**Hand-over after the customer visit**

The customer runs small welding and handling cells. He needs a six-axis industrial robot arm that reaches into tight fixtures without hoses snagging on them. Plan for 1,500 arms a year, in the middle of the price range.

**What it must do**
- Carry a 10 kg tool at 1,420 mm reach, from the first axis to the wrist centre, plus 12 kg of equipment on the elbow.
- Tool moments: 20 N m about J4 and J5, 9 N m about J6.
- Speeds, J1 to J6: 210, 190, 210, 400, 400 and 600°/s.
- Turn at least ±150° at J1, ±170° at J4 and J5, and ±320° at J6.
- Return to a taught point within 0.1 mm.
- Hold its load when power fails, and know its position after a weekend switched off.
- Have end stops on J1 to J3 that catch the loaded arm from full speed.

**What it must fit**
- Floor plate: four M16 threads on a 250 mm square.
- His tools: hollow face with a 64 mm spigot, 50 mm bore, eight M4 on a 56 mm circle and a 4 mm dowel. Tool lines need a clear 50 mm passage through forearm and tool face.
- Controller in its own cabinet: 200 V three-phase, 1 kW on average, one detachable lead.
- Mass: 145 kg at most, for his hoist.
- Indoors, with dust and splashes: IP54.

**Our side**
We are machine builders with a foundry, which delivers aluminium without heat treatment. We can't make gears for crossed or intersecting shafts, nor finish teeth after hardening.

---

## What the stretched arm asks of J2 and J3

Links of 150, 600, 200 and 640 mm give the reach: 150 + 600 + √(640² + 200²) = 1,420 mm.

The worst static case is the arm stretched level with both loads. With estimated group masses, J2 must hold 9.81 × (11×0.35 + 14×0.70 + 12×0.80 + 10×1.04 + 3×1.30 + 10×1.48) ≈ 510 N m. The same sum about J3 gives about 190 N m. J1 lifts no weight, but swings about 71 kg m², rotors not counted.

## Keeping the middle open

A 50 mm passage through forearm and tool face rules out motors and shafts on the J4 and J6 axes. The harness needs the middle of J1.

| Choice | Taken | Rejected, and why |
|---|---|---|
| J1 motor | Beside the axis, driving a hollow centre gear | On the axis: the harness would have to sweep round the outside through 340° |
| Wrist motors | Side by side in the forearm's beam | Behind the elbow: two torque tubes round the 55 mm liner, 2 mm thick with 1.5 mm gaps, reach 69 mm. With the hub's 12.3 mm wall, J4's bearing bore grows from 80 to about 94 mm |
| Wrist | Carried from one side | Fork: a second arm and bearing would close the side from which hoses are laid in |
| J4 to J6 reduction | Spur pair and hypoid pair, off the axis | Worm: it also clears the middle, but its bronze wheel wears and play grows |
| Moving links | Aluminium | Iron, 2.7 times as heavy: if 15 kg of the links is casting, it adds 25 kg. At 0.6 m that is 150 N m, so J2 needs 660 N m and the arm weighs 155 kg |

The price of the wrist motors' place is a cable that must pass J4. By weight alone, the one-sided wrist loads its bearing off centre: 128 N plus 2 × 28 N m / 0.065 m is about 1 kN, against a static rating of 20.9 kN. J4's crossed roller bearing then sees about 2.3 kN of its 42.1 kN.

## Six drives

| Axis | Needs, N m | Motor N m × ratio, before losses | Rated / peak, N m | Motor rpm at axis speed |
|---|---|---|---|---|
| J1 | acceleration | 6 × 110.2 | 490 / 900 | 3,860 of 4,000 |
| J2 | 510 | 6 × 125 | 600 / 1,400 | 3,960 of 4,000 |
| J3 | 190 | 2.4 × 114 | 215 / 500 | 3,990 of 4,000 |
| J4 | 26: tool 20, off-centre forearm about 6 | 0.76 × 75 | 44 / 110 | 5,000 of 5,000 |
| J5 | 31 | 0.64 × 74.4 | 34 / 70 | 4,960 of 5,000 |
| J6 | 9 | 0.64 × 49.2 | 12 / 28 | 4,920 of 5,000 |

J1 to J3 use bought cycloidal reducers, whose own bearings carry the links. J6 runs through a mitre pair on a cross shaft in the J5 hub, so its moment adds to J5's: 20 + 9 + 1 for friction + 1 for the head's own weight = 31 N m. The J6 pinion also turns with J5, and the controller must take that out.

Every motor has a spring-applied brake. At J2 it holds 8 × 125 = 1,000 N m, at J3 3 × 114 = 342 N m.

## Joints in soft aluminium

The elbow hangs on nine M8 screws of 24 kN each. Their heads alone would press untreated aluminium at about 350 MPa. A steel ring of 77 × 40 × 5 mm spreads this to about 80 MPa. Friction then holds 9 × 24 kN × 0.15 × 31 mm ≈ 1,000 N m, twice J3's peak.

The forearm is a channel, because the motors go in from the side. A 10 mm bridge, 61 mm long, closes it into a box near the root.

## Play that can be set

Shims under each hypoid ring, at the bearings of pinions and cross shaft and behind the hollow mitre set the meshes. The J1 spur pair is hobbed with 0.2 mm of play, because hardening takes some of it and we can't finish the teeth afterwards. The 0.17 mm that may remain is 0.17 / 69.75 / 32 rad at the axis, or 0.11 mm at full reach. Taught points should therefore be approached from one side.

## Stops that bend first

Each stop is a screwed-in steel pin with a thin stem, which yields before its casting does. Bent by 30°, a 12 mm stem takes 750 MPa × 12³/6 × 0.52 ≈ 110 J, and J2's 16 mm stem about 270 J. Thicker stems would pass more force into the castings.

## Pieces and processes

At 1,500 a year, patterns pay for themselves, and most other pieces run on general machines.

| Pieces | Material | Process and what it asks |
|---|---|---|
| Base, turret | Cast iron | Sand casting: draft, cored rooms, milled seats |
| Lower arm, elbow, forearm | A356 | Sand casting round one core. J4's 120 mm bearing seat is ground |
| Forearm cover, wrist housing, head | A356 | Investment casting, for walls down to 3 mm |
| Encoder caps | PBT-GF30 | Injection moulding, one slide |
| Hubs, shafts, flange, stop pins | 42CrMo4 | Turning; seal tracks and bearing seats ground |
| Spur gears | 16MnCr5 | Hobbing, case hardening; teeth cut thin |
| J4 motor plate | 6061-T6 | Milling from plate |
| Wrist cover, J5 retainer, J6 housing, J4 seal plate | 6061-T6 | Turning |
| Sheet brackets, plates and covers | Steel, 5052 | Laser cutting, some bent |
| Liner | Acetal | Sawn tube |
| Cable tube, nose ring, ring nut, spacers | C45 | Turning |
| Gaskets | NBR, foam | Cut from sheet; pressed in a mould |

Motors, reducers, bearings, seals and the lapped hypoid and mitre pairs are bought.

## Lines across turning joints

At J1 the harness hangs in a free loop of 72 mm radius and rises through a 40 mm tube. It is 680 mm long between its clamps, so ±170° twists it by 250° a metre. A loop outside the elbow serves J3. At J4, four flat cables lie as a clock spring of three turns, which ±190° takes from about 2.5 to 3.5. They pass the joint in a channel outside the liner.

Tool lines run inside the liner, then in the open for about 235 mm beside the wrist, and on through the flange. The open stretch could snag in a fixture, so a smooth woven polyester sleeve, 45 mm wide and 450 mm long, comes in the box with every arm. It is pulled over the lines and tied to them at both ends before they are threaded, and covers them from the tool face through the 72 mm flange and the open stretch to about 140 mm inside the liner. Like the tool lines, it isn't drawn. Near J5's ends the flange's bore opens away from the liner, so a trial with sleeve and lines must show how far J5 and J6 may then turn, and whether the lines still bow out far enough to catch.

## Assembly and service

1. Build J1's gears and reducer into the turret, bolt it to the base from below, and add the motor.
2. Bolt both reducers to the lower arm, hang it on the turret, and fit J2's motor.
3. Fit the wrist motors, wrist housing, J5 hub, cross shaft, head and flange to the forearm. Measure for the ring shims and grind them.
4. Join forearm and elbow at the J4 hub, fit J4's pinion and motor, lay in the wrist cables, slide in the liner, and close the covers.
5. Bolt the elbow to J3, fit its motor, thread the harness with J1 at zero, fill with grease and oil, and set the encoders at the zero marks.

The cable coil unplugs at the elbow and is changed without the main harness.

## Check against the brief

Four needed changes aren't in the model yet: stops at J1 and J2 that take up the full energy, a seal under the base, a seal round the battery case and a gasket under the J4 rear cover.

- **Payload, elbow load and moments:** met by calculation for an arm at rest, except at J5. J3 has 215 against 190 N m. J5 isn't shown: 34 against 31 N m is too close on estimated friction, which must be measured; if it is higher, J5 needs a stronger motor. The torque of a working cycle has still to be worked out.
- **Reach:** met, 1,420 mm.
- **Speeds:** met with each axis moving alone, at J4 without any margin. With J5 at 400°/s in the same sense, J6 has only about 210°/s left.
- **Travel:** met for the bare arm: ±170° at J1, ±190° at J4 and J5, ±360° at J6. Near J5's ends the flange looks back along the forearm, and a wide or long tool would strike it. With tool lines in, the travel of J5 and J6 is to be tested.
- **Hoses that don't snag:** to be tested. Beside the wrist the tool lines run in the open for about 235 mm, and even in their sleeve they may bow out far enough to catch. The harness loop at the elbow stands out about 320 mm sideways from the J4 axis and belongs in the same trial; whichever catches needs a closer guide.
- **Repeatability of 0.1 mm:** to be tested. The mitre pair's play of 0.04 mm is 0.04 / 37.5 rad, or 0.11 mm at 100 mm from the J6 axis. That alone is over the target, so the controller must bring J6 too to each taught point from one side, which costs some cycle time.
- **Holding without power:** met by the brakes: 1,000 against 510 N m at J2, 342 against 190 at J3, 90 against 26 at J4, 52 against 31 at J5 and 34 against 9 at J6.
- **Position after a weekend off:** met, by absolute encoders backed by four cells. Their 7 Ah or so would feed 100 mA for 70 hours, and encoders on backup draw under 1 mA each.
- **Stops from full speed:** missed at J1 and J2. By estimate the stems absorb the loaded arm up to about 40 % of J1's speed and 80 % of J2's. J3's isn't shown to suffice: its 110 J stands against about 80 J of links and loads, but rotor, motor torque and falling weight must still be added, and the result tested. Above those speeds the arm relies on controller limits and brakes. Before release, J1 and J2 need stops that take up the full energy, proven by test: 1 / 0.4² ≈ 6 times what J1's stem absorbs, and 1 / 0.8² ≈ 1.6 times at J2. They must yield over a longer way, so that the castings get no more force, and that way has still to be worked out.
- **Floor plate, tool face and 50 mm passage:** met at nominal size: M16 on 250 mm, 64 mm spigot, eight M4 on 56 mm, 4 mm dowel. Liner, forearm cover and flange are bored just 50 mm, so their tolerances must only go upward.
- **Cabinet lead:** met, with one multipole connector on 200 V.
- **Average power of 1 kW:** to be tested.
- **Mass:** met, 130 of 145 kg.
- **IP54:** missed as drawn. Between its four feet the base leaves gaps 3 mm high, which let splashes and the 1 mm test wire in to the back of the inlet. They must be sealed to the floor plate, the 0.5 mm gap round the battery case in the connector plate needs a seal, and the J4 rear cover needs a gasket; then the arm is to be tested. Forearm and J4 drum share their air, so the forearm's own seals can't raise the rating.
- **Price:** not costed.

design.py (build123d, millimetres) builds the pieces and their assembly, and ends with product, the parts list, where each made piece names the folder of its shop programs. Its other words: bodies: what moves as one, the first standing still; joins: how the copies of a body hold; joints: a tree, each at 0 in the pose drawn; couples: gears, screws, belts and cables; cables: drawn only; order: each copy with the way it comes from, and how far; show: about six seconds of the product at work; stands: false if it is held, hung or bolted down; mounted: what a wall, door or bench holds; carries: the load of its use; yearly: how many are made in a year; spec: the ratings, loads, sizes and flows of such a product; drives: what moves each axis; tools: tool points with their payload; unit: two parts of one bought reducer or screw; tolerances: datums, sizes and fits that matter, by piece. Part 1 of 5:

FILE: design.py
"""Six-axis hollow-wrist robot arm: 10 kg payload, 1420 mm reach, 130 kg.

In each link's own frame x points forward, y to the motor side and z up.
"""

import functools
import math
from typing import NamedTuple

from build123d import *


X, Y, Z = Vector(1, 0, 0), Vector(0, 1, 0), Vector(0, 0, 1)


class Holes(NamedTuple):
    """Like holes, drilled along way from their mouths or screw seats."""
    at: list
    way: Vector
    d: float
    depth: float
    kind: str = "clear"  # or "tap" (blind), "tap through", "ream" (blind), "ream through", "spot" (a spot face)
    sink: tuple = ()  # counterbore above the seat: diameter, height
    pitch: float = 0  # of a fine thread


class Bore(NamedTuple):
    """A stepped bore, cut along way from a face: steps of (diameter, depth from the face)."""
    at: tuple
    way: Vector
    steps: list
    seats: tuple = (0,)  # the steps that have a lead-in


class Mark(NamedTuple):
    """A zero mark: a groove between two points of a face that looks along up. The two marks of an axis line up at its zero."""
    start: tuple
    end: tuple
    up: Vector


class Turned(NamedTuple):
    """A piece turned about z from z = 0: steps of (diameter, up to z), with chamfered edges."""
    outside: list
    inside: list = []
    edge: float = 0.5


class Gear(NamedTuple):
    module: float
    teeth: int
    start: float
    end: float
    backlash: float = 0.025  # off its teeth

    @property
    def tip(self):
        return self.module * (self.teeth + 2)


class Key(NamedTuple):
    """DIN 6885 A, with the depths of its two keyways."""
    width: float
    length: float
    in_shaft: float
    in_hub: float


class Stop(NamedTuple):
    """A stop pin: its shank slips into a reamed seat, and its tail is screwed in until the hexagon collar bears."""
    shank: float
    thread: float
    seat: float  # length of shank and tail
    flats: float
    collar: float
    stem: float
    height: float  # above the seat's mouth

    @property
    def blank(self):
        corners = math.ceil(self.flats / math.cos(math.pi / 6))
        return Turned([(self.thread, STOP_TAIL), (self.shank - PLAY, self.seat), (corners, self.seat + self.collar), (self.stem, self.seat + self.height)])

    @property
    def sleeve(self):
        return self.height - self.collar - STOP_ROOT


class Motor(NamedTuple):
    frame: float
    length: float
    flange: float
    spigot: float
    spigot_h: float
    pcd: float
    screw: float
    shaft: float
    shoulder: float
    tip: float


class Reducer(NamedTuple):
    """Heights count from the carrier's face."""
    carrier: float
    gap: float
    body: float
    flange_from: float
    flange: float
    face: float
    spigot: float
    length: float
    bore: float


class Hypoid(NamedTuple):
    """A ring gear and its left-handed pinion of two spiral teeth. Lengths along the pinion count back from the ring's axis."""
    teeth: int
    face: tuple  # inner and outer radius of the ring's teeth
    bore: float
    web: float
    offset: float
    distance: float  # from the ring's back to the pinion's axis
    tip: float  # the pinion's radius
    depth: float  # of the mesh
    lead: float
    land: float  # on the tips of the pinion's teeth
    spiral: tuple  # where the pinion's teeth begin and end
    reach: float  # to the outer face of the rear bearing
    bearing: tuple
    spacer: float
    seat: tuple  # of the spur gear: diameter, length
    key: Key
    nut: tuple  # thread, length

    @property
    def ratio(self):
        return self.teeth // 2

    @property
    def span(self):
        return 2 * self.bearing[2] + self.spacer


def spaced(count, first=0.0):
    return [first + 360 * k / count for k in range(count)]


def bolt_circle(centre, way, pcd, angles):
    u, v = (X, Y) if way.Z else (X, Z) if way.Y else (Y, Z)
    return [Vector(centre) + (u * math.cos(math.radians(a)) + v * math.sin(math.radians(a))) * pcd / 2 for a in angles]


def outlet(at, way, d, depth):
    """A grease outlet: the seat of its plug, and its drilling."""
    return Holes([at], way, 10, 9, "tap", sink=(15, 2), pitch=1), Holes([at], way, d, depth)


def stop_seat(stop, at, way, blind=False):
    """The reamed hole of a stop pin, and the thread behind it."""
    return (Holes(at, way, stop.shank, stop.seat - STOP_TAIL + LEAD_IN, "ream"),
            Holes(at, way, stop.thread, stop.seat + 2 * STOP_PITCH * blind, "tap" if blind else "tap through", pitch=STOP_PITCH))


def dowel_seat(at, way, d, depth, kind="ream"):
    """The holes that dowels are pressed into."""
    return Holes(at, way, d - TIGHT / 2, depth, kind)


def dowel_hole(at, way, d, depth, kind="ream"):
    """The holes that slip over dowels."""
    return Holes(at, way, d + DOWEL_SLIP, depth, kind)


def pilot_drill(d):
    """The drill that goes before a reamer."""
    return round(d - 0.2, 1) if d < 13 else d - 0.25


def mirrored(half):
    """A whole outline from the half that lies above its first axis."""
    return half + [(u, -v, *r) for u, v, *r in reversed(half) if v]


# ---------------------------------------------------------------- axes and pose
J2_OUT, J2_UP, ARM_LENGTH, J4_UP, J5_OUT, FLANGE_OUT = 150, 450, 600, 200, 640, 100
POSE = {"J1": -68, "J2": -24, "J3": 22, "J4": 0, "J5": 37, "J6": 0}
TRAVEL = {"J1": (-170, 170), "J2": (-90, 160), "J3": (-218, 72), "J4": (-190, 190), "J5": (-190, 190), "J6": (-360, 360)}

# ---------------------------------------------------------------- shop standards
DRAFT = math.tan(math.radians(1.2))
BLEND = 3  # in the corners of castings
PLAY, WIDE_PLAY = 0.04, 0.12  # off every spigot; the second where its seat is too wide for the boring head
TIGHT = 0.02  # of press fits; half of it on dowels and some bearings
LEAD_IN, SHIM = 0.5, 0.5  # each shim is chosen or ground to measure, from 0.3 to 0.7, when its gear or bearing is set
SQUEEZE, GROOVE_WIDTH = 0.25, {1: 1.4, 1.5: 2, 2: 2.65}  # of O-rings, by cord
STRETCHED = 0.97  # the bore of a rubber sleeve, as a share of its shaft
HYPOID_BACKLASH, MITRE_BACKLASH = 0.01, 0.04  # of each lapped pair, set by its shims
J1_BACKLASH = 0.2  # of the pair as hobbed; growth in the quench leaves 0.13 to 0.17, a quarter of an arcminute at the axis
HYPOID_FLANKS, ROOT_CLEARANCE = (30, 10), 0.2  # pressure angles toward the pinion's shank and toward its end
MARK_W, MARK_DEPTH = 1.5, 0.8
# Every screw, nut and plug is set with thread lock, which also seals the two J4 motor screws that reach the oil; it isn't drawn
# Flange sealant closes the oil faces of the J4 hub's stack, the J4 motor plate and the wrist's flanges without an O-ring; it isn't drawn
PITCH = {3: 0.5, 4: 0.7, 5: 0.8, 6: 1, 8: 1.25, 10: 1.5, 12: 1.75, 16: 2}
CLEAR = {3: 3.4, 4: 4.5, 5: 5.5, 6: 6.6, 8: 9, 10: 11, 16: 18}
HEAD = {3: (5.5, 2.5), 4: (7, 3), 5: (8.5, 4), 6: (10, 5), 8: (13, 6), 10: (16, 8), 16: (24, 14)}  # ISO 4762: head, key
RUN_OUT, REAM_ROOM, DRILL_POINT = 2.5, 1, 140
KEY_2, KEY_3, LONG_KEY_3, KEY_5, KEY_6 = Key(2, 10, 1.2, 1), Key(3, 8, 1.8, 1.4), Key(3, 12, 1.8, 1.4), Key(5, 12, 3, 2.3), Key(6, 32, 3.5, 2.8)
DOWEL, REDUCER_DOWEL, DOG_DOWEL, DOWEL_SLIP, DOWEL_FLOAT = 4, 6, 10, 0.03, 0.6

# ---------------------------------------------------------------- bought drives
MOTOR_130 = Motor(130, 158, 12, 110, 5, 145, 8, 19, 10, 56)
MOTOR_90 = Motor(90, 104, 9, 80, 5, 100, 6, 14, 8, 32)
MOTOR_60 = Motor(60, 84, 7, 50, 3, 70, 5, 10, 12, 24.5)
MOTOR_40 = Motor(40, 139, 8, 22, 3, 30, 4, 8, 14, 27.5)  # with a tapped face
J1_REDUCER = Reducer(176, 7, 222, 30, 222, 55, 182, 67, 61)
J2_REDUCER = Reducer(118, 10, 135, 30, 160, 45, 130, 71, 32)
J3_REDUCER = Reducer(94, 10, 113, 34, 133, 46, 110, 62, 26)
SEAT = 4  # depth of each carrier in its casting
J1_CARRIER, J1_CASE = (136, spaced(9, 10)), (202, spaced(8, 22.5))  # bolt circle and angles
J2_CARRIER, J2_CASE = (86, spaced(9, 10)), (147, spaced(16, 11.25))
J3_CARRIER, J3_CASE = (62, spaced(9, 10)), (123, spaced(12, 15))
CARRIER_PIN, CASE_PIN = [30], [0]  # the angle of each reducer's two dowels on these circles
REDUCTION = {"J1": 32, "J2": 125, "J3": 114}
CENTRE_BEARING, CROSS_BEARING, COVER_BEARING = (60, 78, 10), (25, 42, 9), (12, 28, 8)
J4_BEARING, J5_BEARING, J6_BEARING = (80, 120, 16), (50, 80, 13), (60, 76, 8)  # crossed rollers
J1_SEAL, J4_SEAL, J4_REAR_SEAL = (45, 62, 8), (90, 110, 12), (80, 100, 10)
J5_SEAL, J6_SEAL, J6_REAR_SEAL = (58, 70, 5), (65, 72, 4), (55, 63, 5)
J4_HYPOID = Hypoid(teeth=50, face=(45, 55), bore=60, web=8, offset=24, distance=21.5, tip=9, depth=2.4, lead=7.8, land=1.2, spiral=(54, 38.5),
                   reach=111.5, bearing=(17, 40, 12), spacer=12, seat=(14, 19), key=KEY_5, nut=(12, 7))
WRIST_HYPOID = Hypoid(teeth=60, face=(28, 37), bore=32, web=6, offset=21, distance=15.5, tip=7.5, depth=1.8, lead=5, land=0.6, spiral=(34, 16),
                      reach=107.5, bearing=(15, 35, 11), spacer=30, seat=(10, 20), key=LONG_KEY_3, nut=(8, 5))
# The axes are limited by the controller. A stop pin bears its drive's peak torque; in a crash its stem bends before the casting yields, and it is unscrewed.
STOPS = {"J1": Stop(18, 16, 47, 19, 4, 12, 30), "J2": Stop(22, 20, 50, 24, 10, 16, 40), "J3": Stop(22, 20, 46, 24, 4, 12, 30)}  # shanks and stems
STOP_TAIL, STOP_PITCH, STOP_RELIEF, STOP_ROOT, STOP_SLEEVE = 12, 1.5, (1.15, 2.5), 2, 22  # relief: depth, width; root: the radius at the stem's foot
HARNESS_D, BUNDLE_D, CLIP_EAR, CLIP_T = 22, 40, 9, 1.5
CLIP_REACH = HARNESS_D / 2 + CLIP_EAR

# ---------------------------------------------------------------- base
FOOT, FOOT_H, FOOT_CORNER, FOOT_PITCH, FOOT_RELIEF = 283, 18, 9, 250, (100, 3)
BASE_H, BASE_CONE, BASE_FLATS, BASE_WALL, BASE_ROOF = 216, (146, 110), (127, 108), 11, 200
J1_FACE = 220
BASE_TOP = J1_FACE + SEAT
BASE_NECK, RIM_NOTCH = 196, (102, 46, 7)  # a notch at each corner of the rim: from the axis, width, depth
STOP_RADIUS, STOP_BOSS, STOP_BOSS_EDGE = 124, (33, 167, 214), 5
PANEL_Y, PANEL_Z, PANEL, PANEL_WINDOW, PANEL_T, GASKET_T = 134, 110, (140, 170), (112, 144), 2, 0.5
BATTERY_AT, BATTERY_CUT, INLET_AT, INLET_CUT, AIR_AT, STUD_AT = (-23, -30), (60, 60), (33, 0), (35, 112), (-42, 30), (-42, 60)
BATTERY_SCREWS = [(BATTERY_AT[0] + 20 * k, BATTERY_AT[1] + 35 * k) for k in (1, -1)]
INLET_SCREWS = [(INLET_AT[0] + x, z) for x in (-16, 16) for z in (-65, 65)]  # a bulkhead housing of size 24 B
PANEL_SCREWS = [(x, z) for x in (-63, 63) for z in (-78, -26, 26, 78)]
FOOT_HOLES = Holes([(x * FOOT_PITCH / 2, y * FOOT_PITCH / 2, FOOT_H - 2) for x in (-1, 1) for y in (-1, 1)], -Z, CLEAR[16], FOOT_H - 2, sink=(36, 2))
BASE_BORE = Bore((0, 0, BASE_TOP), -Z, [(J1_REDUCER.carrier, SEAT), (84, BASE_TOP - BASE_ROOF + 1)])
BASE_BOLTS = Holes(bolt_circle((0, 0, J1_FACE), Z, *J1_CARRIER), -Z, CLEAR[10], J1_FACE - BASE_ROOF)
BASE_SEATS = Holes(bolt_circle((0, 0, BASE_ROOF), Z, *J1_CARRIER), Z, 22, 2, "spot")
BASE_STOP = stop_seat(STOPS["J1"], [(0, -STOP_RADIUS, STOP_BOSS[2])], -Z)
BASE_STOP_FACE = Holes([(0, -STOP_RADIUS, BASE_H)], -Z, STOP_BOSS[0] + 1, BASE_H - STOP_BOSS[2], "spot")
BASE_DOWEL = dowel_seat(bolt_circle((0, 0, J1_FACE), Z, J1_CARRIER[0], CARRIER_PIN), -Z, REDUCER_DOWEL, 8)
BASE_MARK, MARK_RIB = Mark((0, 116, J1_FACE), (0, 131, J1_FACE), Z), (16, 28, 190)  # on a rib at the rear: width, depth, foot
BASE_PANEL = Holes([(x, PANEL_Y, PANEL_Z + z) for x, z in PANEL_SCREWS], -Y, 4, 10, "tap")
BASE_EARTH = Holes([(59, 34, BASE_ROOF)], Z, 6, 10, "tap")
# The harness hangs in a free loop from the cable tube to a clamp behind the inlet. From clamp to clamp it is 680 long and untwisted at J1's zero: 250 degrees a metre at most.
LOOP_TOP, LOOP_R, LOOP_BEND, LOOP_WAYS = 210, 72, 50, [150, 265, 300, 310, 310, 310, 295, 55]  # like bends, and the side that each goes to
BASE_CLAMP, BASE_LAY = Vector(INLET_AT[0], 50, 146), 165  # the middle of the base's insert, and how it is turned
SHELF_X, SHELF_Y, SHELF_H, SHELF_T = (-22, 14), (40, PANEL_Y + GASKET_T), 38, 3  # the cable bracket
SHELF_CLIP = BASE_CLAMP - (BUNDLE_D / 2 + CLIP_EAR, 0, BUNDLE_D / 2 + CLIP_T + 0.5)
SHELF_HOLES = Holes([(x, SHELF_Y[1], 149) for x in (-13, 5)], -Y, CLEAR[4], SHELF_T)

# ---------------------------------------------------------------- turret
TURRET_Z, PAD_Z, J1_MOTOR_Y = J1_FACE + J1_REDUCER.face, 360, 90
TURRET_DOME = [(0, TURRET_Z), (123, TURRET_Z), (121, 303, 16), (103, 331, 26), (0, 340)]
CHEEK = [(100, 279), (152, 293, 30), (230, 394, 30), (230, 524, 8), (211, 543, 8), (88, 543, 8), (52, 497, 20), (40, 320), (60, 279)]
CHEEK_POCKET = [(108, 315, 10), (148, 315, 16), (221, 397, 22), (221, 519, 6), (207, 533, 6), (95, 533, 6), (78, 511, 6), (78, 352, 10)]
CHEEK_Y, J2_BOSS_Y, J2_MOTOR_Y = (-59, 6), -62, -30
TURRET_TAIL = [(-90, TURRET_Z + 1), (-142, TURRET_Z + 2, 1), (-142, 293, 3), (-156, 294, 3), (-156, 322, 3), (-90, 324)]
PAD_SECTION = [(-70, PAD_Z - 14), (0, PAD_Z - 17), (170, PAD_Z - 10), (170, PAD_Z + 1), (-70, PAD_Z + 1)]
DOG, DOG_T, DOG_PITCH, EYE_X = mirrored([(0, 35), (14, 35), (14, 14, 3.5), (31, 9, 10), (51, 9, 1)]), 20, 50, -141
DOG_PAD = [(-95, TURRET_Z - 2), (-137, TURRET_Z - 2), (-137, 303, 5), (-95, 303)]
CENTRE_GEAR_Z = 305
TURRET_BORE = Bore((0, 0, TURRET_Z), Z, [(J1_REDUCER.spigot, 13), (152, 48), (CENTRE_BEARING[1], 58.2), (70, 60), (52, 78)], (0, 2))
TURRET_SEAL = Bore((0, 0, PAD_Z), -Z, [(J1_SEAL[1], 8.5)])
J1_MOTOR_BORE = Bore((0, J1_MOTOR_Y, PAD_Z), -Z, [(MOTOR_130.spigot, 6), (48, 70)])
J2_MOTOR_BORE = Bore((J2_OUT, J2_MOTOR_Y, J2_UP), -Y, [(MOTOR_130.spigot, 6), (40, 29)])
J2_CARRIER_BORE = Bore((J2_OUT, J2_BOSS_Y, J2_UP), Y, [(J2_REDUCER.carrier, SEAT)])
TURRET_HOLES = Holes(bolt_circle(TURRET_BORE.at, Z, *J1_CASE), Z, 10, 21, "tap")
TURRET_DOWEL = dowel_seat(bolt_circle(TURRET_BORE.at, Z, J1_CASE[0], CASE_PIN), Z, REDUCER_DOWEL, 8)
DOME_HOLES = Holes(bolt_circle((0, 0, TURRET_Z + 35), Z, J1_CASE[0], [35, 145]), -Z, 10, 19, "tap", sink=(18, 26))  # for equipment, each closed by a screw
J1_MOTOR_HOLES = Holes(bolt_circle(J1_MOTOR_BORE.at, Z, MOTOR_130.pcd, spaced(4, 45)), -Z, 8, 15, "tap")
J2_MOTOR_HOLES = Holes(bolt_circle(J2_MOTOR_BORE.at, Y, MOTOR_130.pcd, spaced(4, 45)), -Y, 8, 15, "tap")
CHEEK_BOLTS = Holes(bolt_circle((J2_OUT, J2_MOTOR_Y - 17, J2_UP), Y, *J2_CARRIER), -Y, CLEAR[10], 11, sink=(18, 11))
CHEEK_DOWEL = dowel_seat(bolt_circle((J2_OUT, J2_BOSS_Y + SEAT, J2_UP), Y, J2_CARRIER[0], CARRIER_PIN), Y, REDUCER_DOWEL, 8)
J2_STOPS, J2_STOP_BOSS = stop_seat(STOPS["J2"], bolt_circle(J2_CARRIER_BORE.at, Y, 200, [209, 261]), Y, blind=True), 40
CHEEK_MARK = Mark((J2_OUT, -60, 541.8), (J2_OUT, -46, 541.8), Z)
DOG_HOLES = Holes([(-STOP_RADIUS, k * DOG_PITCH / 2, TURRET_Z) for k in (-1, 1)], Z, 10, 19, "tap")
DOG_SEAT = dowel_seat([(-STOP_RADIUS, 0, TURRET_Z)], Z, DOG_DOWEL, 12)
EYE_HOLE = Holes([(EYE_X, 0, 320)], -Z, 8, 15, "tap", sink=(22, 5))
BRACKET_HOLES = Holes([(x, -48, PAD_Z) for x in (-20, 15)], -Z, 6, 14, "tap")
FORK_HOLES = Holes([(x, 121, 291) for x in (-54, 54)], -Y, 10, 14, "tap")
FAR_FORK_HOLES = Holes([(x, -115, 291) for x in (-22, 22)], Y, 10, 14, "tap")  # the transport brackets bolt to both sides
SLING_HOLE = Holes([(192, -43, 541)], -Z, 10, 20, "tap", sink=(24, 2))  # for a second eye bolt, over the centre of gravity
PAD_HOLE = Holes([(-5, 156, PAD_Z - 5.5)], -Y, 4, 5, "tap")
J1_GREASE = Holes([(0, 127, 315)], -Y, 10, 15, "tap through", sink=(15, 14), pitch=1)
J1_OUTLET, J2_OUTLET = outlet((0, -114, 298), Y, 7, 39), outlet((J2_OUT + 14, -46, 541), -Z, 7, 82)
DOG_BOLTS = Holes([(0, k * DOG_PITCH / 2, DOG_T / 2) for k in (-1, 1)], X, CLEAR[10], DOG[1][0])
DOG_PIN, DOG_MARK = dowel_hole([(0, 0, DOG_T / 2)], X, DOG_DOWEL, 9), Mark((38, 0, DOG_T), (51, 0, DOG_T), Z)
CABLE_TUBE = Turned([(70, 5), (J1_SEAL[0] - PLAY, 147)], [(40, 147)])
TUBE_SCREWS = (58, spaced(4, 45))
CENTRE_TEETH, J1_PINION_TEETH = Gear(1.5, 93, 0, 15, J1_BACKLASH / 2), Gear(1.5, 27, 28, 47, J1_BACKLASH / 2)
CENTRE_GEAR = Turned([(CENTRE_TEETH.tip, 15), (66, 18), (CENTRE_BEARING[0] + TIGHT, 28)], [(60, 3), (48, 28)])
CENTRE_SCREWS = (80, spaced(6))
J1_PINION = Turned([(34, 28), (J1_PINION_TEETH.tip, 47)], [(MOTOR_130.shaft, 47)])
BRACKET, BRACKET_T = [(-34, -36, 6), (-34, -100, 20), (-62, -170, 12), (-62, -232, 8), (-34, -232, 8), (-34, -180, 12), (29, -80, 20), (29, -36, 6)], 6
BRACKET_CLIP = (-48, -222)  # well behind J2, so that the loop stays wide over the whole range
POST_X, POST_Y, POST_H, POST_T = (-30, 40), (-22, -58), 140, 4  # the cable post on the arm's side of the J1 motor
POST_CLIP, POST_TIES = (BUNDLE_D / 2 + CLIP_EAR, 400), [(-20, 492), (-6, 492)]
BUNDLE = {"sleeve": (0, -5, HARNESS_D), "J1 power": (-8, 9, 8), "J1 encoder": (0, 13, 5), "J2 power": (8, 9, 8), "J2 encoder": (13, 3, 5), "air": (-13, 3, 6)}  # x, y, diameter
# Each bundle clip squeezes a slit rubber insert onto the six lines. The turret's has a hollow skirt, whose foot hangs over the cable tube's bush as a labyrinth and touches nothing.
INSERT_D, INSERT_Z, INSERT_GRIP, INSERT_FOOT, INSERT_SKIRT = 41.5, (362, 408), 20, (51, 5), 37
BUSH_RIM, LABYRINTH = (45, 2), 1.5  # the bush's rim: diameter, height; the gap all round it

# ---------------------------------------------------------------- lower arm
ARM_FACE, ARM_NEAR, ARM_PARTING, ARM_WALL, ARM_TAPER = -103, -122, -128, 10, 5
ARM_ROWS = [(0, 76, -146), (55, 74, -166), (110, 67, -180), (165, 55, -185), (220, 49, -185), (300, 48, -185), (380, 48, -185),
            (435, 48, -185), (490, 52, -183), (545, 61, -170), (600, 63, -146)]  # height, half width, far face
ARM_HUBS = [(0, 81, -155), (ARM_LENGTH, 68, -155)]  # height, radius, far face
ARM_ROOM = (96, 516)
CORE_HOLES, CORE_HOLE_D = [162, 303, 444], 38
HARNESS_SLOTS, HARNESS_SLOT, HARNESS_X = [184, 426], (96, 32), 11
ARM_LUGS, LUG_Y = [(0, 90, 88, 112, 21), (ARM_LENGTH, 270, 75, 93, 26)], -84  # hub, direction, radii, half angle
ARM_CLIP_Y = -188
ARM_J2_BORE = Bore((0, ARM_FACE, 0), -Y, [(J2_REDUCER.spigot, 27), (110, 38)])
ARM_J3_BORE = Bore((0, ARM_FACE, ARM_LENGTH), -Y, [(J3_REDUCER.spigot, 17), (88, 30)])
ARM_J2_HOLES = Holes(bolt_circle(ARM_J2_BORE.at, Y, *J2_CASE), -Y, 6, 17, "tap")
ARM_J3_HOLES = Holes(bolt_circle(ARM_J3_BORE.at, Y, *J3_CASE), -Y, 5, 15, "tap")
ARM_CLIPS = Holes([(HARNESS_X - CLIP_REACH, ARM_CLIP_Y, z) for z in (104, 508)], Y, 6, 12, "tap")
ARM_DOWELS = dowel_seat([p for b, case in ((ARM_J2_BORE, J2_CASE), (ARM_J3_BORE, J3_CASE)) for p in bolt_circle(b.at, Y, case[0], CASE_PIN)], -Y, REDUCER_DOWEL, 8)
ARM_EARTH = Holes([(HARNESS_X, ARM_CLIP_Y, 262)], Y, 6, 12, "tap")
ARM_SIDE_HOLE = Holes([(47, -148, 334)], -X, 5, 6, "tap")
ARM_MARKS = [Mark((0, LUG_Y, 97), (0, LUG_Y, 112), Y), Mark((14, LUG_Y, ARM_LENGTH - 92), (14, LUG_Y, ARM_LENGTH - 73), Y)]
ARM_GREASE = Holes([(0, far + 2, z + way * 22) for (z, _, far), way in zip(ARM_HUBS, (-1, 1))], Y, 10, 20, "tap through", sink=(15, 3), pitch=1)

# ---------------------------------------------------------------- elbow
PLATE_Y, J3_BOSS_Y, J3_MOTOR_Y = (-59, -24), -61, -22
ELBOW_PLATE = [(-52, -53, 24), (124, -53, 4), (124, 0, 6), (183, 53, 4), (183, 68, 5), (170, 68, 4), (170, 99, 12), (56, 99, 8), (44, 80, 6), (-52, 80, 8)]
DRUM = [(86, 168, 49, 22, (-50, 57)), (151, 168, 49, 22, (-50, 57)), (196, 128, 35, 10, (-14, 6))]  # x, across flats, corner, its radius, the neck's two sides
DRUM_ROUND, NECK_BLEND, NECK_FOOT, NECK_EDGES = 30, 28, 96, (5, 9)  # the neck's rear and front edges
NECK_SIDE = [(91, 90), (170, 90), (170, 125, 12), (200, 138), (200, 300), (80, 300), (80, 119), (91, 119, 3)]
GEARBOX_Z = 66
GEARBOX = [(54, -56, 6), (178, -56, 20), (178, 37, 20), (149, 66, 20), (54, 66, 6)]
# The gearbox's shoulder: z, how far its sides are drawn in, x of its rear, and the rear's draft, which grows as the shoulder flattens
SHOULDER = [(88, 0, 54, 0), (95, 0.5, 55.5, 0.01), (101, 1.5, 60, 0.035), (105, 3.5, 67, 0.065), (108, 7, 77, 0.1), (111, 14, 94, 0.13)]
NECK_POCKET = [(106, 88, 8), (146, 88, 8), (146, 125, 8), (106, 125, 8)]
RAIL, RAIL_Y = [(-43, 63, 4), (36, 63, 4), (44, 69, 4), (70, 69), (70, 79), (-43, 79, 4)], 27
TOP_PAD, TOP_PAD_Z, TOP_PAD_SLOPE = [(91, -32, 10), (145, -32, 10), (145, 32, 10), (91, 32, 10)], 287, (3, 12)  # the sides' run and rise
J4_PINION_AT, J4_MOTOR_AT, J4_PLATE_T, J4_GEAR_ROOM = (130, J4_HYPOID.offset), (88, J4_HYPOID.offset), 10, 22
J4_BEARING_X, J4_SLEEVE_X, J4_SEAL_PLATE_X, DRUM_FLOOR_X = 152, 115, 109, 116.2
J4_STACK, J4_STACK_PIN = (69, spaced(8)[1:]), (69, [157.5])  # seven screws and a dowel, counted from the cable channel
J4_REAR_PIN = (J4_STACK_PIN[0], [-a for a in J4_STACK_PIN[1]])  # for the ring gear, which looks the other way
SHIM_REGISTER = (J4_BEARING[0] - 0.2, 0.3)  # on the ring gear's back: diameter, height
CHANNEL = mirrored([(20, 12, 3.5), (35, 12, 3.5)])  # the wrist motors' cables pass J4 in it, outside the liner
J4_SEAL_SCREWS, J4_COVER_SCREWS, CROWN_TURN = (131, spaced(8, 22.5)), (154, spaced(4, 45)), 24
DRUM_BORE = Bore((DRUM[0][0], 0, J4_UP), X, [(144, DRUM_FLOOR_X - DRUM[0][0])])
J4_SPIGOT = 122  # the seal plate's bore, through which the bearing slips to its seat
# The bearing's seat is too wide for the boring head, and is ground to H7
J4_BORE = Bore((DRUM_FLOOR_X, 0, J4_UP), X, [(J4_SPIGOT, J4_BEARING_X + LEAD_IN - DRUM_FLOOR_X), (J4_BEARING[1], J4_BEARING_X + J4_BEARING[2] - DRUM_FLOOR_X), (106, 69)], (0, 1))
J4_SEAT, J4_SHOULDER = (Vector(J4_BEARING_X + J4_BEARING[2] * share, J4_BEARING[1] / 2 - inward, J4_UP) for share, inward in ((0.5, 0), (1, 3)))  # where they are gauged
DRUM_SEAL = Bore((DRUM[2][0], 0, J4_UP), -X, [(J4_SEAL[1], J4_SEAL[2] + 0.5)])
J4_PINION_BORE = Bore((*J4_PINION_AT, GEARBOX_Z), Z, [(70, J4_GEAR_ROOM), (J4_HYPOID.bearing[1], J4_GEAR_ROOM + J4_HYPOID.span + 2 * SHIM), (24, 64), (20, 92)], (0, 1))
J4_MOTOR_POCKET = Bore((*J4_MOTOR_AT, GEARBOX_Z), Z, [(30, J4_GEAR_ROOM)])
J3_RING, J3_RING_Y = Turned([(77, 5)], [(40, 5)]), -41  # it spreads the carrier's nine screws, 24 kN each, over the casting at 80 MPa
J3_MOTOR_BORE = Bore((0, J3_MOTOR_Y, 0), -Y, [(MOTOR_90.spigot, 6), (J3_RING.outside[0][0] + 1, J3_MOTOR_Y - J3_RING_Y), (32, 36)])
J3_CARRIER_BORE = Bore((0, J3_BOSS_Y, 0), Y, [(J3_REDUCER.carrier, SEAT)])
J3_MOTOR_HOLES = Holes(bolt_circle(J3_MOTOR_BORE.at, Y, MOTOR_90.pcd, spaced(4, 45)), -Y, 6, 13, "tap")
ELBOW_BOLTS = Holes(bolt_circle((0, J3_RING_Y, 0), Y, *J3_CARRIER), -Y, CLEAR[8], J3_RING_Y - J3_BOSS_Y - SEAT)
ELBOW_DOWEL = dowel_seat(bolt_circle((0, J3_BOSS_Y + SEAT, 0), Y, J3_CARRIER[0], CARRIER_PIN), Y, REDUCER_DOWEL, 8)
J3_STOP, J3_STOP_BOSS = stop_seat(STOPS["J3"], bolt_circle((0, PLATE_Y[1] - STOPS["J3"].seat, 0), Y, 168, [17]), Y), (40, 13)
J3_MARK = Mark((14, -60, -52.4), (14, -48, -52.4), -Z)
DRUM_MARKS = [Mark((DRUM[2][0], 6, J4_UP + 57 * k), (DRUM[2][0], 6, J4_UP + 64 * k), X) for k in (1, -1)]
SLANT = Vector(ELBOW_PLATE[3][0] - ELBOW_PLATE[2][0], 0, ELBOW_PLATE[3][1]).normalized()  # along the plate's slanted face
SLANT_HOLE = Holes([Vector(ELBOW_PLATE[2][0], -40) + SLANT * 17 + SLANT.cross(Y) * 16 * DRAFT], (SLANT.cross(Y) + Y * DRAFT).normalized(), 4, 9.5, "tap")
J3_OUTLET = outlet((0, -48, -51.5), Z, 6, 36)
# The harness clip's seat is slanted, so that the loop leaves the elbow outward and stays wide over all of J3's range
ELBOW_CLIP = Holes([(153, -81, 74)], (X + Y).normalized(), 6, 12, "tap")
CLIP_WEDGE, CLIP_WEDGE_Y = [(140, 63, 4), (167, 63, 4), (167, 84, 4), (140, 84, 4)], -89
ELBOW_WAYS = Holes([(88, J3_BOSS_Y, -36), (88, J3_BOSS_Y, -6.5), (134, J3_BOSS_Y, 36)], Y, 22, PLATE_Y[1] - J3_BOSS_Y)
NOTCH_Y, NOTCH_Z, NOTCH_W, GROMMET_Z = -65, (130, 190), 10, (152, 160)  # the cables are laid into the drum from its rear
# The wrist motors' four flat high-flex cables are bonded into two bands, which lie on each other and are wound like a clock spring between the rear cover and the seal plate.
# The coil can go from 2.1 to 3.9 turns, and J4 takes it from 2.4 to 3.5; it never bends tighter than the liner, 14 times a cable's thickness.
FLAT_W, FLAT_T, COIL_X, COIL_TURNS = 10, 2, 97.5, 3
COUPLING_D, COUPLING_SOCKET, COUPLING_PLUG = 30, 36, 32  # the coil's socket on the elbow, and the harness's plug: diameter, lengths
COUPLING_CLIP = Holes([(68, J3_BOSS_Y, 87)], Y, 6, 12, "tap")
J4_SEAL_HOLES = Holes(bolt_circle(J4_BORE.at, X, J4_SEAL_SCREWS[0], [a + CROWN_TURN for a in J4_SEAL_SCREWS[1]]), X, 4, 9, "tap")
J4_COVER_HOLES = Holes(bolt_circle(DRUM_BORE.at, X, *J4_COVER_SCREWS), X, 4, 9, "tap")
J4_CAP, J4_CAP_SCREWS = (64, 33, 3), (52, spaced(3))
J4_CAP_HOLES = Holes(bolt_circle((*J4_PINION_AT, GEARBOX_Z + J4_GEAR_ROOM), Z, *J4_CAP_SCREWS), Z, 4, 8, "tap")
J4_PLATE = [(54, -22, 4), (181, -22, 4), (181, 66, 4), (54, 66, 4)]
J4_PLATE_SCREWS, J4_PLATE_DOWELS = [(86, 59.5), (70, -11.5), (162, -8), (171, 22)], [(61, 59), (103, -8)]
GEARBOX_HOLES = Holes([(*p, GEARBOX_Z) for p in J4_PLATE_SCREWS], Z, 5, 13, "tap")
GEARBOX_DOWELS = dowel_seat([(*p, GEARBOX_Z) for p in J4_PLATE_DOWELS], Z, DOWEL, 6)
TOP_PAD_HOLES = Holes([(x, y, TOP_PAD_Z) for x in (100, 136) for y in (-23, 23)], -Z, 6, 10, "tap")
DRUM_PAD_HOLES = Holes([(103, 88, J4_UP + z) for z in (-20, 26)], -Y, 5, 8, "tap")
SIGHT_GLASS = Holes([(136, 88, J4_UP + 28)], -Y, 16, 42, "tap through", pitch=1.5)
J4_DRAIN = Holes([(92, 68, 84)], -Y, 10, 28, "tap", pitch=1)
J4_FILLER = outlet((129, -11, TOP_PAD_Z - 2), -Z, 7, 29)
GEARBOX_SIDE_HOLE = Holes([(68, 68, 84)], -Y, 5, 9, "tap")
RAIL_HOLES = Holes([(x, RAIL_Y + 3, 71) for x in (-31, 19)], -Y, 6, 10, "tap")
SKIRT, SKIRT_T, SKIRT_Y = [(50, -53), (124, -53), (124, -2), (182.5, 51), (182.5, GEARBOX_Z - 0.5), (50, GEARBOX_Z - 0.5)], 1.5, (-23, 66)
SKIRT_SIDE = Holes([(x, 66, GEARBOX_Z - 5) for x in (71, 126)], -Y, 4, 8, "tap")
SKIRT_FRONT = Holes([(181, y, GEARBOX_Z - 5) for y in (-15, 40)], -X, 4, 8, "tap")
SIGNAL_AT, SIGNAL_D, AIR_OUT_AT = (129, 38), 20, (107, 9)
SKIRT_HOLES = [(x, z, CLEAR[4]) for x, _, z in SKIRT_SIDE.at] + [(*SIGNAL_AT, SIGNAL_D + 0.4), (*AIR_OUT_AT, 12.4), (95, 32, 3)]
SKIRT_VENT = [(78, 44, 1.5), (82, 44, 1.5), (82, 61, 1.5), (78, 61, 1.5)]
REAR_COVER = (164, 56, 3)  # across flats, hole, thickness
J4_HUB = Turned([(J4_HYPOID.bore - PLAY, 4.6), (J4_BEARING[0] + TIGHT / 2, 20.5), (J4_SEAL[0] - PLAY, 50), (80 - PLAY, 53.5)], [(55.4, 53.5)])
J4_SLEEVE = Turned([(J4_REAR_SEAL[0] - PLAY, 28.5), (J4_HYPOID.bore - PLAY, 31.5)], [(55.4, 31.5)])
J4_SEAL_PLATE = Turned([(143, 7), (J4_SPIGOT - WIDE_PLAY, J4_BEARING_X - J4_SEAL_PLATE_X)], [(92, 1.5), (J4_REAR_SEAL[1], 11.5), (112, J4_BEARING_X - J4_SEAL_PLATE_X)])
CROWN_GAP = 36  # the plate's crown clamps the bearing; its four gaps pass the pinion and the oil
J4_GROOVE = (J4_SPIGOT, 1.5, 9)  # bore, cord and height of its O-ring
J4_SPACERS = Turned([(22, J4_HYPOID.spacer)], [(17.1, J4_HYPOID.spacer)], 0.3), Turned([(39.9, J4_HYPOID.spacer)], [(33, J4_HYPOID.spacer)], 0.3)
J4_WHEEL_TEETH, J4_PINION_TEETH = Gear(1, 63, 9, 19), Gear(1, 21, 0, 13)
J4_WHEEL = Turned([(23, 9), (J4_WHEEL_TEETH.tip, 19)], [J4_HYPOID.seat])
J4_PINION = Turned([(J4_PINION_TEETH.tip, 13)], [(MOTOR_60.shaft, 13)], 0.3)

# ---------------------------------------------------------------- forearm
ROOT_X, LID_X, PANEL_END, WRIST_X = (198, 211), 431, 509, 532
FOREARM_HALF, FOREARM_PARTING, FOREARM_WALL = 49, -40, 5.5
FOREARM_ROWS = [(ROOT_X[0], -60, 16), (216, -66, 16), (262, -100, 16), (296, -109, 16), (480, -109, 16), (506, -109, 5), (WRIST_X, -109, 5)]  # x, far face, corner
LID_Y, LID_TOP, LID_FLAT, BEAM_Y, COVER_T = 22, 46, 25, -35, 3
LID_SCREWS, LID_SCREW_Z = (226, 365), 44
# A closed-cell foam gasket runs all round the cover's seam, inside its screws; pads under the screws stop its squeeze at 29 %
FOAM_T, FOAM_GAP, FOAM_W, LID_PAD_D, LID_BOSS_R, LID_LIP = 3.5, 2.5, 7, 7, 7.5, 1.5
SEAT_Y, STEP_X, LOW_SEAT_Y = LID_Y - FOAM_GAP, LID_X - COVER_T - FOAM_GAP, BEAM_Y - COVER_T - FOAM_GAP  # the gasket's faces on the forearm
# Behind the motors' way in, a bridge under the cover closes the forearm's channel into a box; a rib along each rim ties it to the root
BRIDGE_X, BRIDGE_TOP, BRIDGE_T, BRIDGE_HALF, RIB_Y = (237, 298), LID_TOP - COVER_T - 2, 10, 41, -30
BRIDGE = mirrored([(BRIDGE_TOP, 23, 3), (SEAT_Y + 4, BRIDGE_HALF), (SEAT_Y, BRIDGE_HALF), (SEAT_Y, 45), (RIB_Y, 45)])
BRIDGE_ARCH = mirrored([(BRIDGE_TOP - BRIDGE_T, 16, 10), (15, 31, 10), (0, 40, 10), (RIB_Y - 1, 46)])
WRIST_MOTOR_X, GEAR_FLOOR_X = 494, 506
J5_PINION_Y, J6_PINION_Y = -85, -87.5
J5_WHEEL_TEETH, J6_WHEEL_TEETH, WRIST_PINION_TEETH = Gear(0.6, 62, 12, 20), Gear(0.6, 41, 12, 20), Gear(0.6, 25, 0, 14)
WRIST_PINIONS = [(J5_PINION_Y, WRIST_HYPOID.offset), (J6_PINION_Y, -WRIST_HYPOID.offset)]
WRIST_MOTORS = [(y + g.module * (g.teeth + WRIST_PINION_TEETH.teeth) / 2, z) for (y, z), g in zip(WRIST_PINIONS, (J5_WHEEL_TEETH, J6_WHEEL_TEETH))]
GEAR_POCKET = mirrored([(-47, 41, 6), (-106, 41, 19.5)])
WRIST_SCREWS, WRIST_DOWELS = mirrored([(-42, 29), (-42, 40), (-104, 42)]), mirrored([(-42, 15)])
ROOT_BORE = Bore((ROOT_X[0], 0, 0), X, [(80, 3), (55.4, 14)], (0, 1))
LINER_SCREW = Holes([(232, 0, -45.5)], Z, 4, 17.5, "tap through", sink=(8, 4))
ROOT = Plane((ROOT_X[0] + 3, 0, 0), -Y, X)  # the hub's seat, with its x toward the cable channel
ROOT_HOLES = Holes([ROOT.from_local_coords(p) for p in bolt_circle((0, 0, 0), Z, *J4_STACK)], X, 6, 12, "tap through")
ROOT_PIN = dowel_hole([ROOT.from_local_coords(p) for p in bolt_circle((0, 0, 0), Z, *J4_STACK_PIN)], X, DOWEL, 7)
ROOT_MARK = Mark((ROOT_X[0], 6, -48), (ROOT_X[0] + 10, 6, -48), -Z)
WRIST_MOTOR_BORES = [Bore((GEAR_FLOOR_X, y, z), -X, [(MOTOR_40.spigot, GEAR_FLOOR_X - WRIST_MOTOR_X + 1)]) for y, z in WRIST_MOTORS]
WRIST_MOTOR_HOLES = Holes([p for b in WRIST_MOTOR_BORES for p in bolt_circle(b.at, X, MOTOR_40.pcd, (90, 270))], -X, CLEAR[4], GEAR_FLOOR_X - WRIST_MOTOR_X)
WRIST_HOLES = Holes([(WRIST_X, y, z) for y, z in WRIST_SCREWS], -X, 5, 13, "tap")
FOREARM_DOWELS = dowel_seat([(WRIST_X, y, z) for y, z in WRIST_DOWELS], -X, DOWEL, 6)
LID_HOLES = Holes([(x, SEAT_Y, z * LID_SCREW_Z) for x in LID_SCREWS for z in (-1, 1)], -Y, 4, 10, "tap")
PANEL_HOLES = Holes([(PANEL_END - 6, LOW_SEAT_Y, z * LID_SCREW_Z) for z in (-1, 1)], -Y, 4, 10, "tap")
BELLY_HOLES = Holes([(x, y, -FOREARM_HALF + 2) for x in (250, 320) for y in (-46, -20)], Z, 6, 7, "tap", sink=(10, 3))
LINER_GAP = 1.5  # room for the liner to grow when it is warm
LINER_X = (72, LID_X - COVER_T - LINER_GAP)  # the liner runs from behind the drum to the cover's end wall
V_RING = (65, 7, 5.5)  # V-ring VA-55: rim, fitted width and body
LINER = Turned([(55, LINER_X[1] - LINER_X[0])], [(50, LINER_X[1] - LINER_X[0])], 0)
LINER_HOLE = Holes([(0, 27.5, LINER_SCREW.at[0][0] - LINER_X[0])], -Y, 4.2, 3)
TIE_X = J4_SEAL_PLATE_X + 0.5, ROOT_X[1] + 7  # the bands are tied to the liner at both ends of the channel
J5_WHEEL = Turned([(20, 12), (J5_WHEEL_TEETH.tip, 20)], [WRIST_HYPOID.seat], 0.3)
J6_WHEEL = Turned([(20, 12), (J6_WHEEL_TEETH.tip, 20)], [WRIST_HYPOID.seat], 0.3)
WRIST_PINION = Turned([(WRIST_PINION_TEETH.tip, 14)], [(MOTOR_40.shaft, 14)], 0.3)
WRIST_SPACERS = Turned([(19.5, WRIST_HYPOID.spacer)], [(15.1, WRIST_HYPOID.spacer)], 0.3), Turned([(34.9, WRIST_HYPOID.spacer)], [(29, WRIST_HYPOID.spacer)], 0.3)
WRIST_CAP, WRIST_CAP_T, WRIST_CAP_HOLE = mirrored([(-60, 40, 6), (-105.3, 40, 18.5)]), 4, 28
WRIST_CAP_SCREWS = [(-74, 0), (-99, 0), *mirrored([(-66, 33.5)])]

# ---------------------------------------------------------------- wrist
WRIST_FLANGE_T, WRIST_R, WRIST_NEAR, WRIST_BOSS, WRIST_FAR = 9, 48, -50, -55, -99.5
WRIST_BEAM = mirrored([(WRIST_NEAR, 25, 3), (-70, WRIST_R - 0.5, 3), (-86.5, WRIST_R - 0.5, 3), (-108.5, 31, 3)])
J5_BEARING_Y, CROSS_SHAFT_Y = -56, -44
J5_RETAINER_SCREWS, WRIST_COVER_SCREWS, RING_SCREWS, RING_PIN = (88, spaced(8, 8)), (89, spaced(6)), (42, spaced(6)), (42, [90])
J5_BORE = Bore((J5_OUT, WRIST_BOSS, 0), -Y, [(J5_BEARING[1], 14), (75, 22)])  # the ring gear passes the shoulder
GEAR_ROOM = Bore((J5_OUT, WRIST_FAR, 0), Y, [(82, 23.5)])
WRIST_PINION_BORES = [Bore((WRIST_X, y, z), X, [(WRIST_HYPOID.bearing[1], WRIST_HYPOID.span + 2 * SHIM), (21, 56)]) for y, z in WRIST_PINIONS]
WRIST_PINION_WAYS = Holes([b.at for b in WRIST_PINION_BORES], X, 17, 86, "spot")
WRIST_BOLTS = Holes(WRIST_HOLES.at, X, CLEAR[5], WRIST_FLANGE_T)
WRIST_PINS = dowel_hole(FOREARM_DOWELS.at, X, DOWEL, WRIST_FLANGE_T, "ream through")
WRIST_CAP_HOLES = Holes([(WRIST_X, y, z) for y, z in WRIST_CAP_SCREWS], X, 4, 9, "tap")
J5_RETAINER_HOLES = Holes(bolt_circle(J5_BORE.at, Y, *J5_RETAINER_SCREWS), -Y, 3, 8, "tap")
WRIST_COVER_HOLES = Holes(bolt_circle(GEAR_ROOM.at, Y, *WRIST_COVER_SCREWS), Y, 3, 9, "tap")
WRIST_OIL = [Holes([Vector(J5_OUT, -86) + up * (WRIST_R - 1)], -up, 10, 8, "tap through", sink=(15, 2), pitch=1) for up in (Z, -Z)]  # filler with sight glass, and drain
WRIST_MARK = Mark((J5_OUT, WRIST_BOSS, WRIST_R), (J5_OUT, WRIST_BOSS - 10, WRIST_R), Z)
WRIST_COVER = Turned([(82 - PLAY, 3.5), (2 * WRIST_R + 2, 16.5), (40, 25.5)], [(76, 13.5), (COVER_BEARING[1], 22), (22, 23), (0, 25.5)], 0.3)
COVER_GROOVE = (82, 1.5, 1.9)
J5_RETAINER = Turned([(2 * WRIST_R, 4.9), (J5_BEARING[1] - PLAY, 6)], [(J5_SEAL[1], J5_SEAL[2]), (66, 6)], 0.3)
HEAD_SPIGOT, HUB_FACE, HUB_BACK = 80, 4.5, 30.4  # the hub's spigot in the head, and the heights of its faces for head and ring gear
J5_HUB = Turned([(HEAD_SPIGOT - PLAY, HUB_FACE), (98, 10.5), (J5_SEAL[0], 17.5), (J5_BEARING[0] + TIGHT / 2, HUB_BACK), (WRIST_HYPOID.bore - PLAY, 34.5)],
                [(77.4, 6.5), (CROSS_BEARING[1], 20.3), (29, 34.5)], 0.3)
CIRCLIP_GROOVE, CIRCLIP_T = (44.5, 8.75, 1.85), 1.75  # DIN 472 42: diameter, from, width
CROSS_SHAFT = Turned([(10 - 0.01, 5), (CROSS_BEARING[0] - 0.01, 14.5), (28, 53), (WRIST_HYPOID.bore - PLAY, 59.5), (56, 64.5), (16, 65.5), (COVER_BEARING[0] + TIGHT / 2, 73.5)], [], 0.3)
MITRE_TEETH, MITRE_D, MITRE_FRONT = 30, 75, 33.6  # the front face counts from the wrist centre
MITRE_SCREWS, MITRE_PIN = (18, spaced(6)[1:]), (18, [0])
MITRE_DRIVER = Turned([(28, 5), (MITRE_D, 15.4)], [(10, 10.5), (60, 15.4)], 0.3)
MITRE_RING = Turned([(68, 8.5), (MITRE_D, 18.9)], [(56, 14.5), (60, 18.9)], 0.3)
HEAD_R, HEAD_X, HEAD_Y = 49, (26, 56), (-43, -27)

HEAD_CHEEK = mirrored([(HEAD_X[1], HEAD_R), (-17, HEAD_R, 8), (-47, 23, 8)])
HEAD_RIB = [(HEAD_X[0] + 2, 28), (HEAD_X[0] + 2, HEAD_R - 5), (-18, HEAD_R - 5, 6), (-36, 28, 1.5)]
HEAD_SCREWS, J6_HOUSING_SCREWS, NOSE_SCREWS = (90, [64, 105, 154, 206, 255, 296]), (88, [45, 90, 135, 225, 270, 315]), (84, spaced(8, 22.5))
HEAD_BORE = Bore((HEAD_X[1], 0, 0), -X, [(80, 23), (J6_REAR_SEAL[1], 28), (52, 31)], (0, 1))
HEAD_CORD = 1.5  # an O-ring round the hub's spigot, in the first step of the head's bore, closes the oil room
HEAD_ROOM = Bore((0, HEAD_Y[0], 0), Y, [(HEAD_SPIGOT + 2 * (1 - SQUEEZE) * HEAD_CORD, GROOVE_WIDTH[HEAD_CORD]), (HEAD_SPIGOT, 10)])
HEAD_BOLTS = Holes(bolt_circle((0, -32, 0), Y, *HEAD_SCREWS), -Y, CLEAR[4], 11, sink=(8.5, 10))
HEAD_HOLES = Holes(bolt_circle(HEAD_BORE.at, X, *J6_HOUSING_SCREWS), -X, 3, 8, "tap")
HEAD_DOWEL = (HEAD_SCREWS[0], [167])
HEAD_PIN, HEAD_MARK = dowel_hole(bolt_circle(HEAD_ROOM.at, Y, *HEAD_DOWEL), Y, DOWEL, 7), Mark((0, HEAD_Y[0], HEAD_R), (0, HEAD_Y[0] + 10, HEAD_R), Z)
J6_BEARING_X = 60
J6_HOUSING = Turned([(80 - PLAY, 3), (2 * HEAD_R, 13)], [(71, 7), (J6_BEARING[1], 13)])
NOSE_RING = Turned([(92, 14.4), (86, 24.9)], [(J6_BEARING[1], 1.9), (70, 20.9), (J6_SEAL[1], 24.9)], 0.3)
NUT_THREAD, THREAD_RELIEF = (58, 1), (56.4, 2)  # M58 x 1; the relief's diameter and width
FLANGE = Turned([(J6_REAR_SEAL[0], 6), (56 + 2 * TIGHT, 25), (NUT_THREAD[0], 31.8), (J6_BEARING[0] + TIGHT, 39.5), (J6_SEAL[0], 66.5), (64, 71.5)], [(50, 71.5)], 0.3)
RING_NUT = Turned([(70, 6), (65, 7)], [(NUT_THREAD[0], 7)], 0.3)
FLANGE_KEY_Z = 16.5
NOSE_MARK, FLANGE_MARK = Mark((0, -38, 24.9), (0, -43, 24.9), Z), Mark((0, -28, 71.5), (0, -32, 71.5), Z)
TOOL_SCREWS = (56, spaced(8, 22.5))

# ---------------------------------------------------------------- encoder caps
CAP_WALL, CAP_CORNER = 2.5, 1.5  # the radius of its inside corners
LARGE_CAP = dict(skirt=128, skirt_h=10, crown=86, height=39, pcd=116, angles=spaced(4, 67.5), plug_z=26, lugs=[122, 150, 210, 238], scallops=[135, 225], ribs=[90, 270])
SMALL_CAP = dict(skirt=88, skirt_h=8, crown=82, height=34, pcd=83, angles=[67.5, 157.5, 202.5, 292.5], plug_z=20, lugs=[], scallops=[45, 135, 315], ribs=[])
LUG_PCD, LUG_D, LUG_H = 94, 9.4, 22
SCALLOP_D, SCALLOP_DEPTH, PLUG_PAD, CAP_RIB = 24, 5, (43.5, 28), (2, 5, 26)  # the plug's pad: face, width; the ribs: thickness, reach, pitch
ENCODER_D, ENCODER_SOCKET, ENCODER_CAN, PLUG_H = 56, 35, 18, 26


# ================================================================ sketches and features that many pieces share
def side(y):
    """The plane of side outlines (x, z)."""
    return Plane.XZ.offset(-y)


def outline(corners, plane=Plane.XY):
    """A sketch through corners (u, v), or (u, v, radius) where the corner is rounded."""
    bends = []
    for before, (u, v, *radius), after in zip(corners[-1:] + corners[:-1], corners, corners[1:] + corners[:1]):
        here = Vector(u, v)
        a, b = (Vector(*before[:2]) - here).normalized(), (Vector(*after[:2]) - here).normalized()
        if radius and radius[0]:
            half = math.radians(a.get_angle(b)) / 2
            reach, bulge = radius[0] / math.tan(half), radius[0] / math.sin(half) - radius[0]
            bends.append([here + a * reach, here + (a + b).normalized() * bulge, here + b * reach])
        else:
            bends.append([here])
    edges = []
    for bend, following in zip(bends, bends[1:] + bends[:1]):
        if len(bend) == 3:
            edges.append(Edge.make_three_point_arc(*bend))
        edges.append(Edge.make_line(bend[-1], following[0]))
    return plane * Face(Wire(edges))


def inset(corners, by):
    """The outline with every side moved inward."""
    points = [Vector(*c[:2]) for c in corners]
    turn = math.copysign(1, sum(a.cross(b).Z for a, b in zip(points, points[1:] + points[:1])))
    moved = []
    for before, here, after, corner in zip(points[-1:] + points[:-1], points, points[1:] + points[:1], corners):
        m, n = Z.cross(here - before).normalized() * turn, Z.cross(after - here).normalized() * turn
        spot = here + (m + n) * by / (1 + m.dot(n))
        moved.append((spot.X, spot.Y, *corner[2:]))
    return moved


def oblong(width, height, radius=0, at=(0, 0)):
    return [(at[0] + u * width / 2, at[1] + v * height / 2, radius) for u, v in ((-1, -1), (1, -1), (1, 1), (-1, 1))]


def octagon(across, corner=None, radius=0, at=(0, 0)):
    """A square with its corners cut off; a regular octagon if corner is left out."""
    a = across / 2
    b = a - corner if corner else a * math.tan(math.pi / 8)
    return [(at[0] + u, at[1] + v, radius) for u, v in ((a, -b), (a, b), (b, a), (-b, a), (-a, b), (-a, -b), (-b, -a), (b, -a))]


def parted(corners, parting, index):
    """A section along the pull, whose coordinate index runs with it: sides that cross the parting get their draft."""
    middle = sum(c[1 - index] for c in corners) / len(corners)
    out = []
    for a, b in zip(corners, corners[1:] + corners[:1]):
        moved = list(a)
        moved[1 - index] -= math.copysign(abs(a[index] - parting) * DRAFT, a[1 - index] - middle)
        out.append(tuple(moved))
        if (a[index] - parting) * (b[index] - parting) < 0:
            out.append((parting, a[1]) if index == 0 else (a[0], parting))
    return out


def slab(corners, y0, y1, parting, edge=0):
    """A cast plate between two y levels, drafted away from the parting, with rounded edges."""
    widest = min(max(parting, y0), y1)
    with BuildPart() as plate:
        loft([outline(inset(corners, abs(y - widest) * DRAFT), side(y)) for y in sorted({y0, widest, y1})], ruled=True)
        if edge:
            fillet([e for y in {y0, y1} - {widest} for e in level(plate.part, Y, y)], edge)
    return plate.part


def level(shape, axis, at):
    """The edges that lie flat at one level."""
    return [e for e in shape.edges() if all(abs((e @ t).dot(axis) - at) < 0.01 for t in (0, 0.3, 0.7))]


def block(x0, x1, y0, y1, z0, z1):
    return Solid.make_box(x1 - x0, y1 - y0, z1 - z0, Plane((x0, y0, z0)))


def spun(profile, at=(0, 0, 0), way=Z):
    """A profile of (radius, height) revolved about way."""
    return Plane(at, z_dir=way) * Solid.revolve(outline(profile, Plane.XZ), 360, Axis.Z)


def boss(top, way, d, height, edge=0, draft=3 * DRAFT):
    """A cast boss that widens along way from its top face; edge rounds its far end."""
    return spun([(0, 0), (d / 2, 0), (d / 2 + draft * height, height, edge), (0, height)], top, way)


def drilled(*patterns):
    """What drills, taps and reamers take out."""
    cuts = []
    for h in patterns:
        r, pitch = h.d / 2, h.pitch or PITCH.get(h.d, 0)
        profile = [(0, -h.sink[1]), (h.sink[0] / 2, -h.sink[1]), (h.sink[0] / 2, 0), (r, 0)] if h.sink else [(0, 0), (r, 0)]
        profile.append((r, h.depth))
        if h.kind in ("tap", "ream"):
            core, end = ((h.d - pitch) / 2, h.depth + RUN_OUT * pitch) if h.kind == "tap" else (pilot_drill(h.d) / 2, h.depth + REAM_ROOM)
            profile += [(core, h.depth), (core, end), (0, end + core / math.tan(math.radians(DRILL_POINT / 2)))]
        else:
            profile.append((0, h.depth))
        cuts += [spun(profile, p, h.way) for p in h.at]
    return cuts


def bored(*bores):
    """What boring takes out."""
    cuts = []
    for b in bores:
        profile, top = [(0, 0)], 0
        for k, (d, depth) in enumerate(b.steps):
            profile += ([(d / 2 + LEAD_IN, top), (d / 2, top + LEAD_IN)] if k in b.seats else [(d / 2, top)]) + [(d / 2, depth)]
            top = depth
        cuts.append(spun(profile + [(0, top)], b.at, b.way))
    return cuts


def slot(start, end, up, width, height):
    """A round-ended slot between two centres on its floor."""
    along = Vector(end) - Vector(start)
    with BuildPart() as cut:
        with BuildSketch(Plane(Vector(start) + along / 2, along, up)):
            SlotCenterToCenter(along.length, width)
        extrude(amount=height)
    return cut.part


def dowel_slot(circle, z, d, height):
    """A dowel's hole, drawn out along the radius: the pilot centres, and the dowel only clocks."""
    (inner,), (outer,) = (bolt_circle((0, 0, z), Z, circle[0] + k * DOWEL_FLOAT, circle[1]) for k in (-1, 1))
    return slot(inner, outer, Z, d + DOWEL_SLIP, height)


def engraved(*marks):
    return [slot(Vector(m.start) - m.up * MARK_DEPTH, Vector(m.end) - m.up * MARK_DEPTH, m.up, MARK_W, 2 * MARK_DEPTH) for m in marks]


def contour(steps, edge, out):
    """The (radius, z) line of turned steps; out is 1 outside and -1 in a bore."""
    line, start = [], 0
    for k, (d, end) in enumerate(steps):
        rises = [out * (d - steps[n][0]) / 2 if 0 <= n < len(steps) else 99 for n in (k - 1, k + 1)]
        first, last = (0 if d == 0 else rise if rise < edge + 0.25 else edge for rise in rises)
        line += [(d / 2 - out * first, start), (d / 2, start + first)] if first > 0 else [(d / 2, start)]
        line += [(d / 2, end - last), (d / 2 - out * last, end)] if last > 0 else [(d / 2, end)]
        start = end
    return [p for k, p in enumerate(line) if k == 0 or math.dist(p, line[k - 1]) > 0.001]


def half_section(t):
    """The sketch that is revolved to a turned piece."""
    inner = contour(t.inside, t.edge, -1) if t.inside else [(0, 0), (0, t.outside[-1][1])]
    return outline(contour(t.outside, t.edge, 1) + inner[::-1], Plane.XZ)
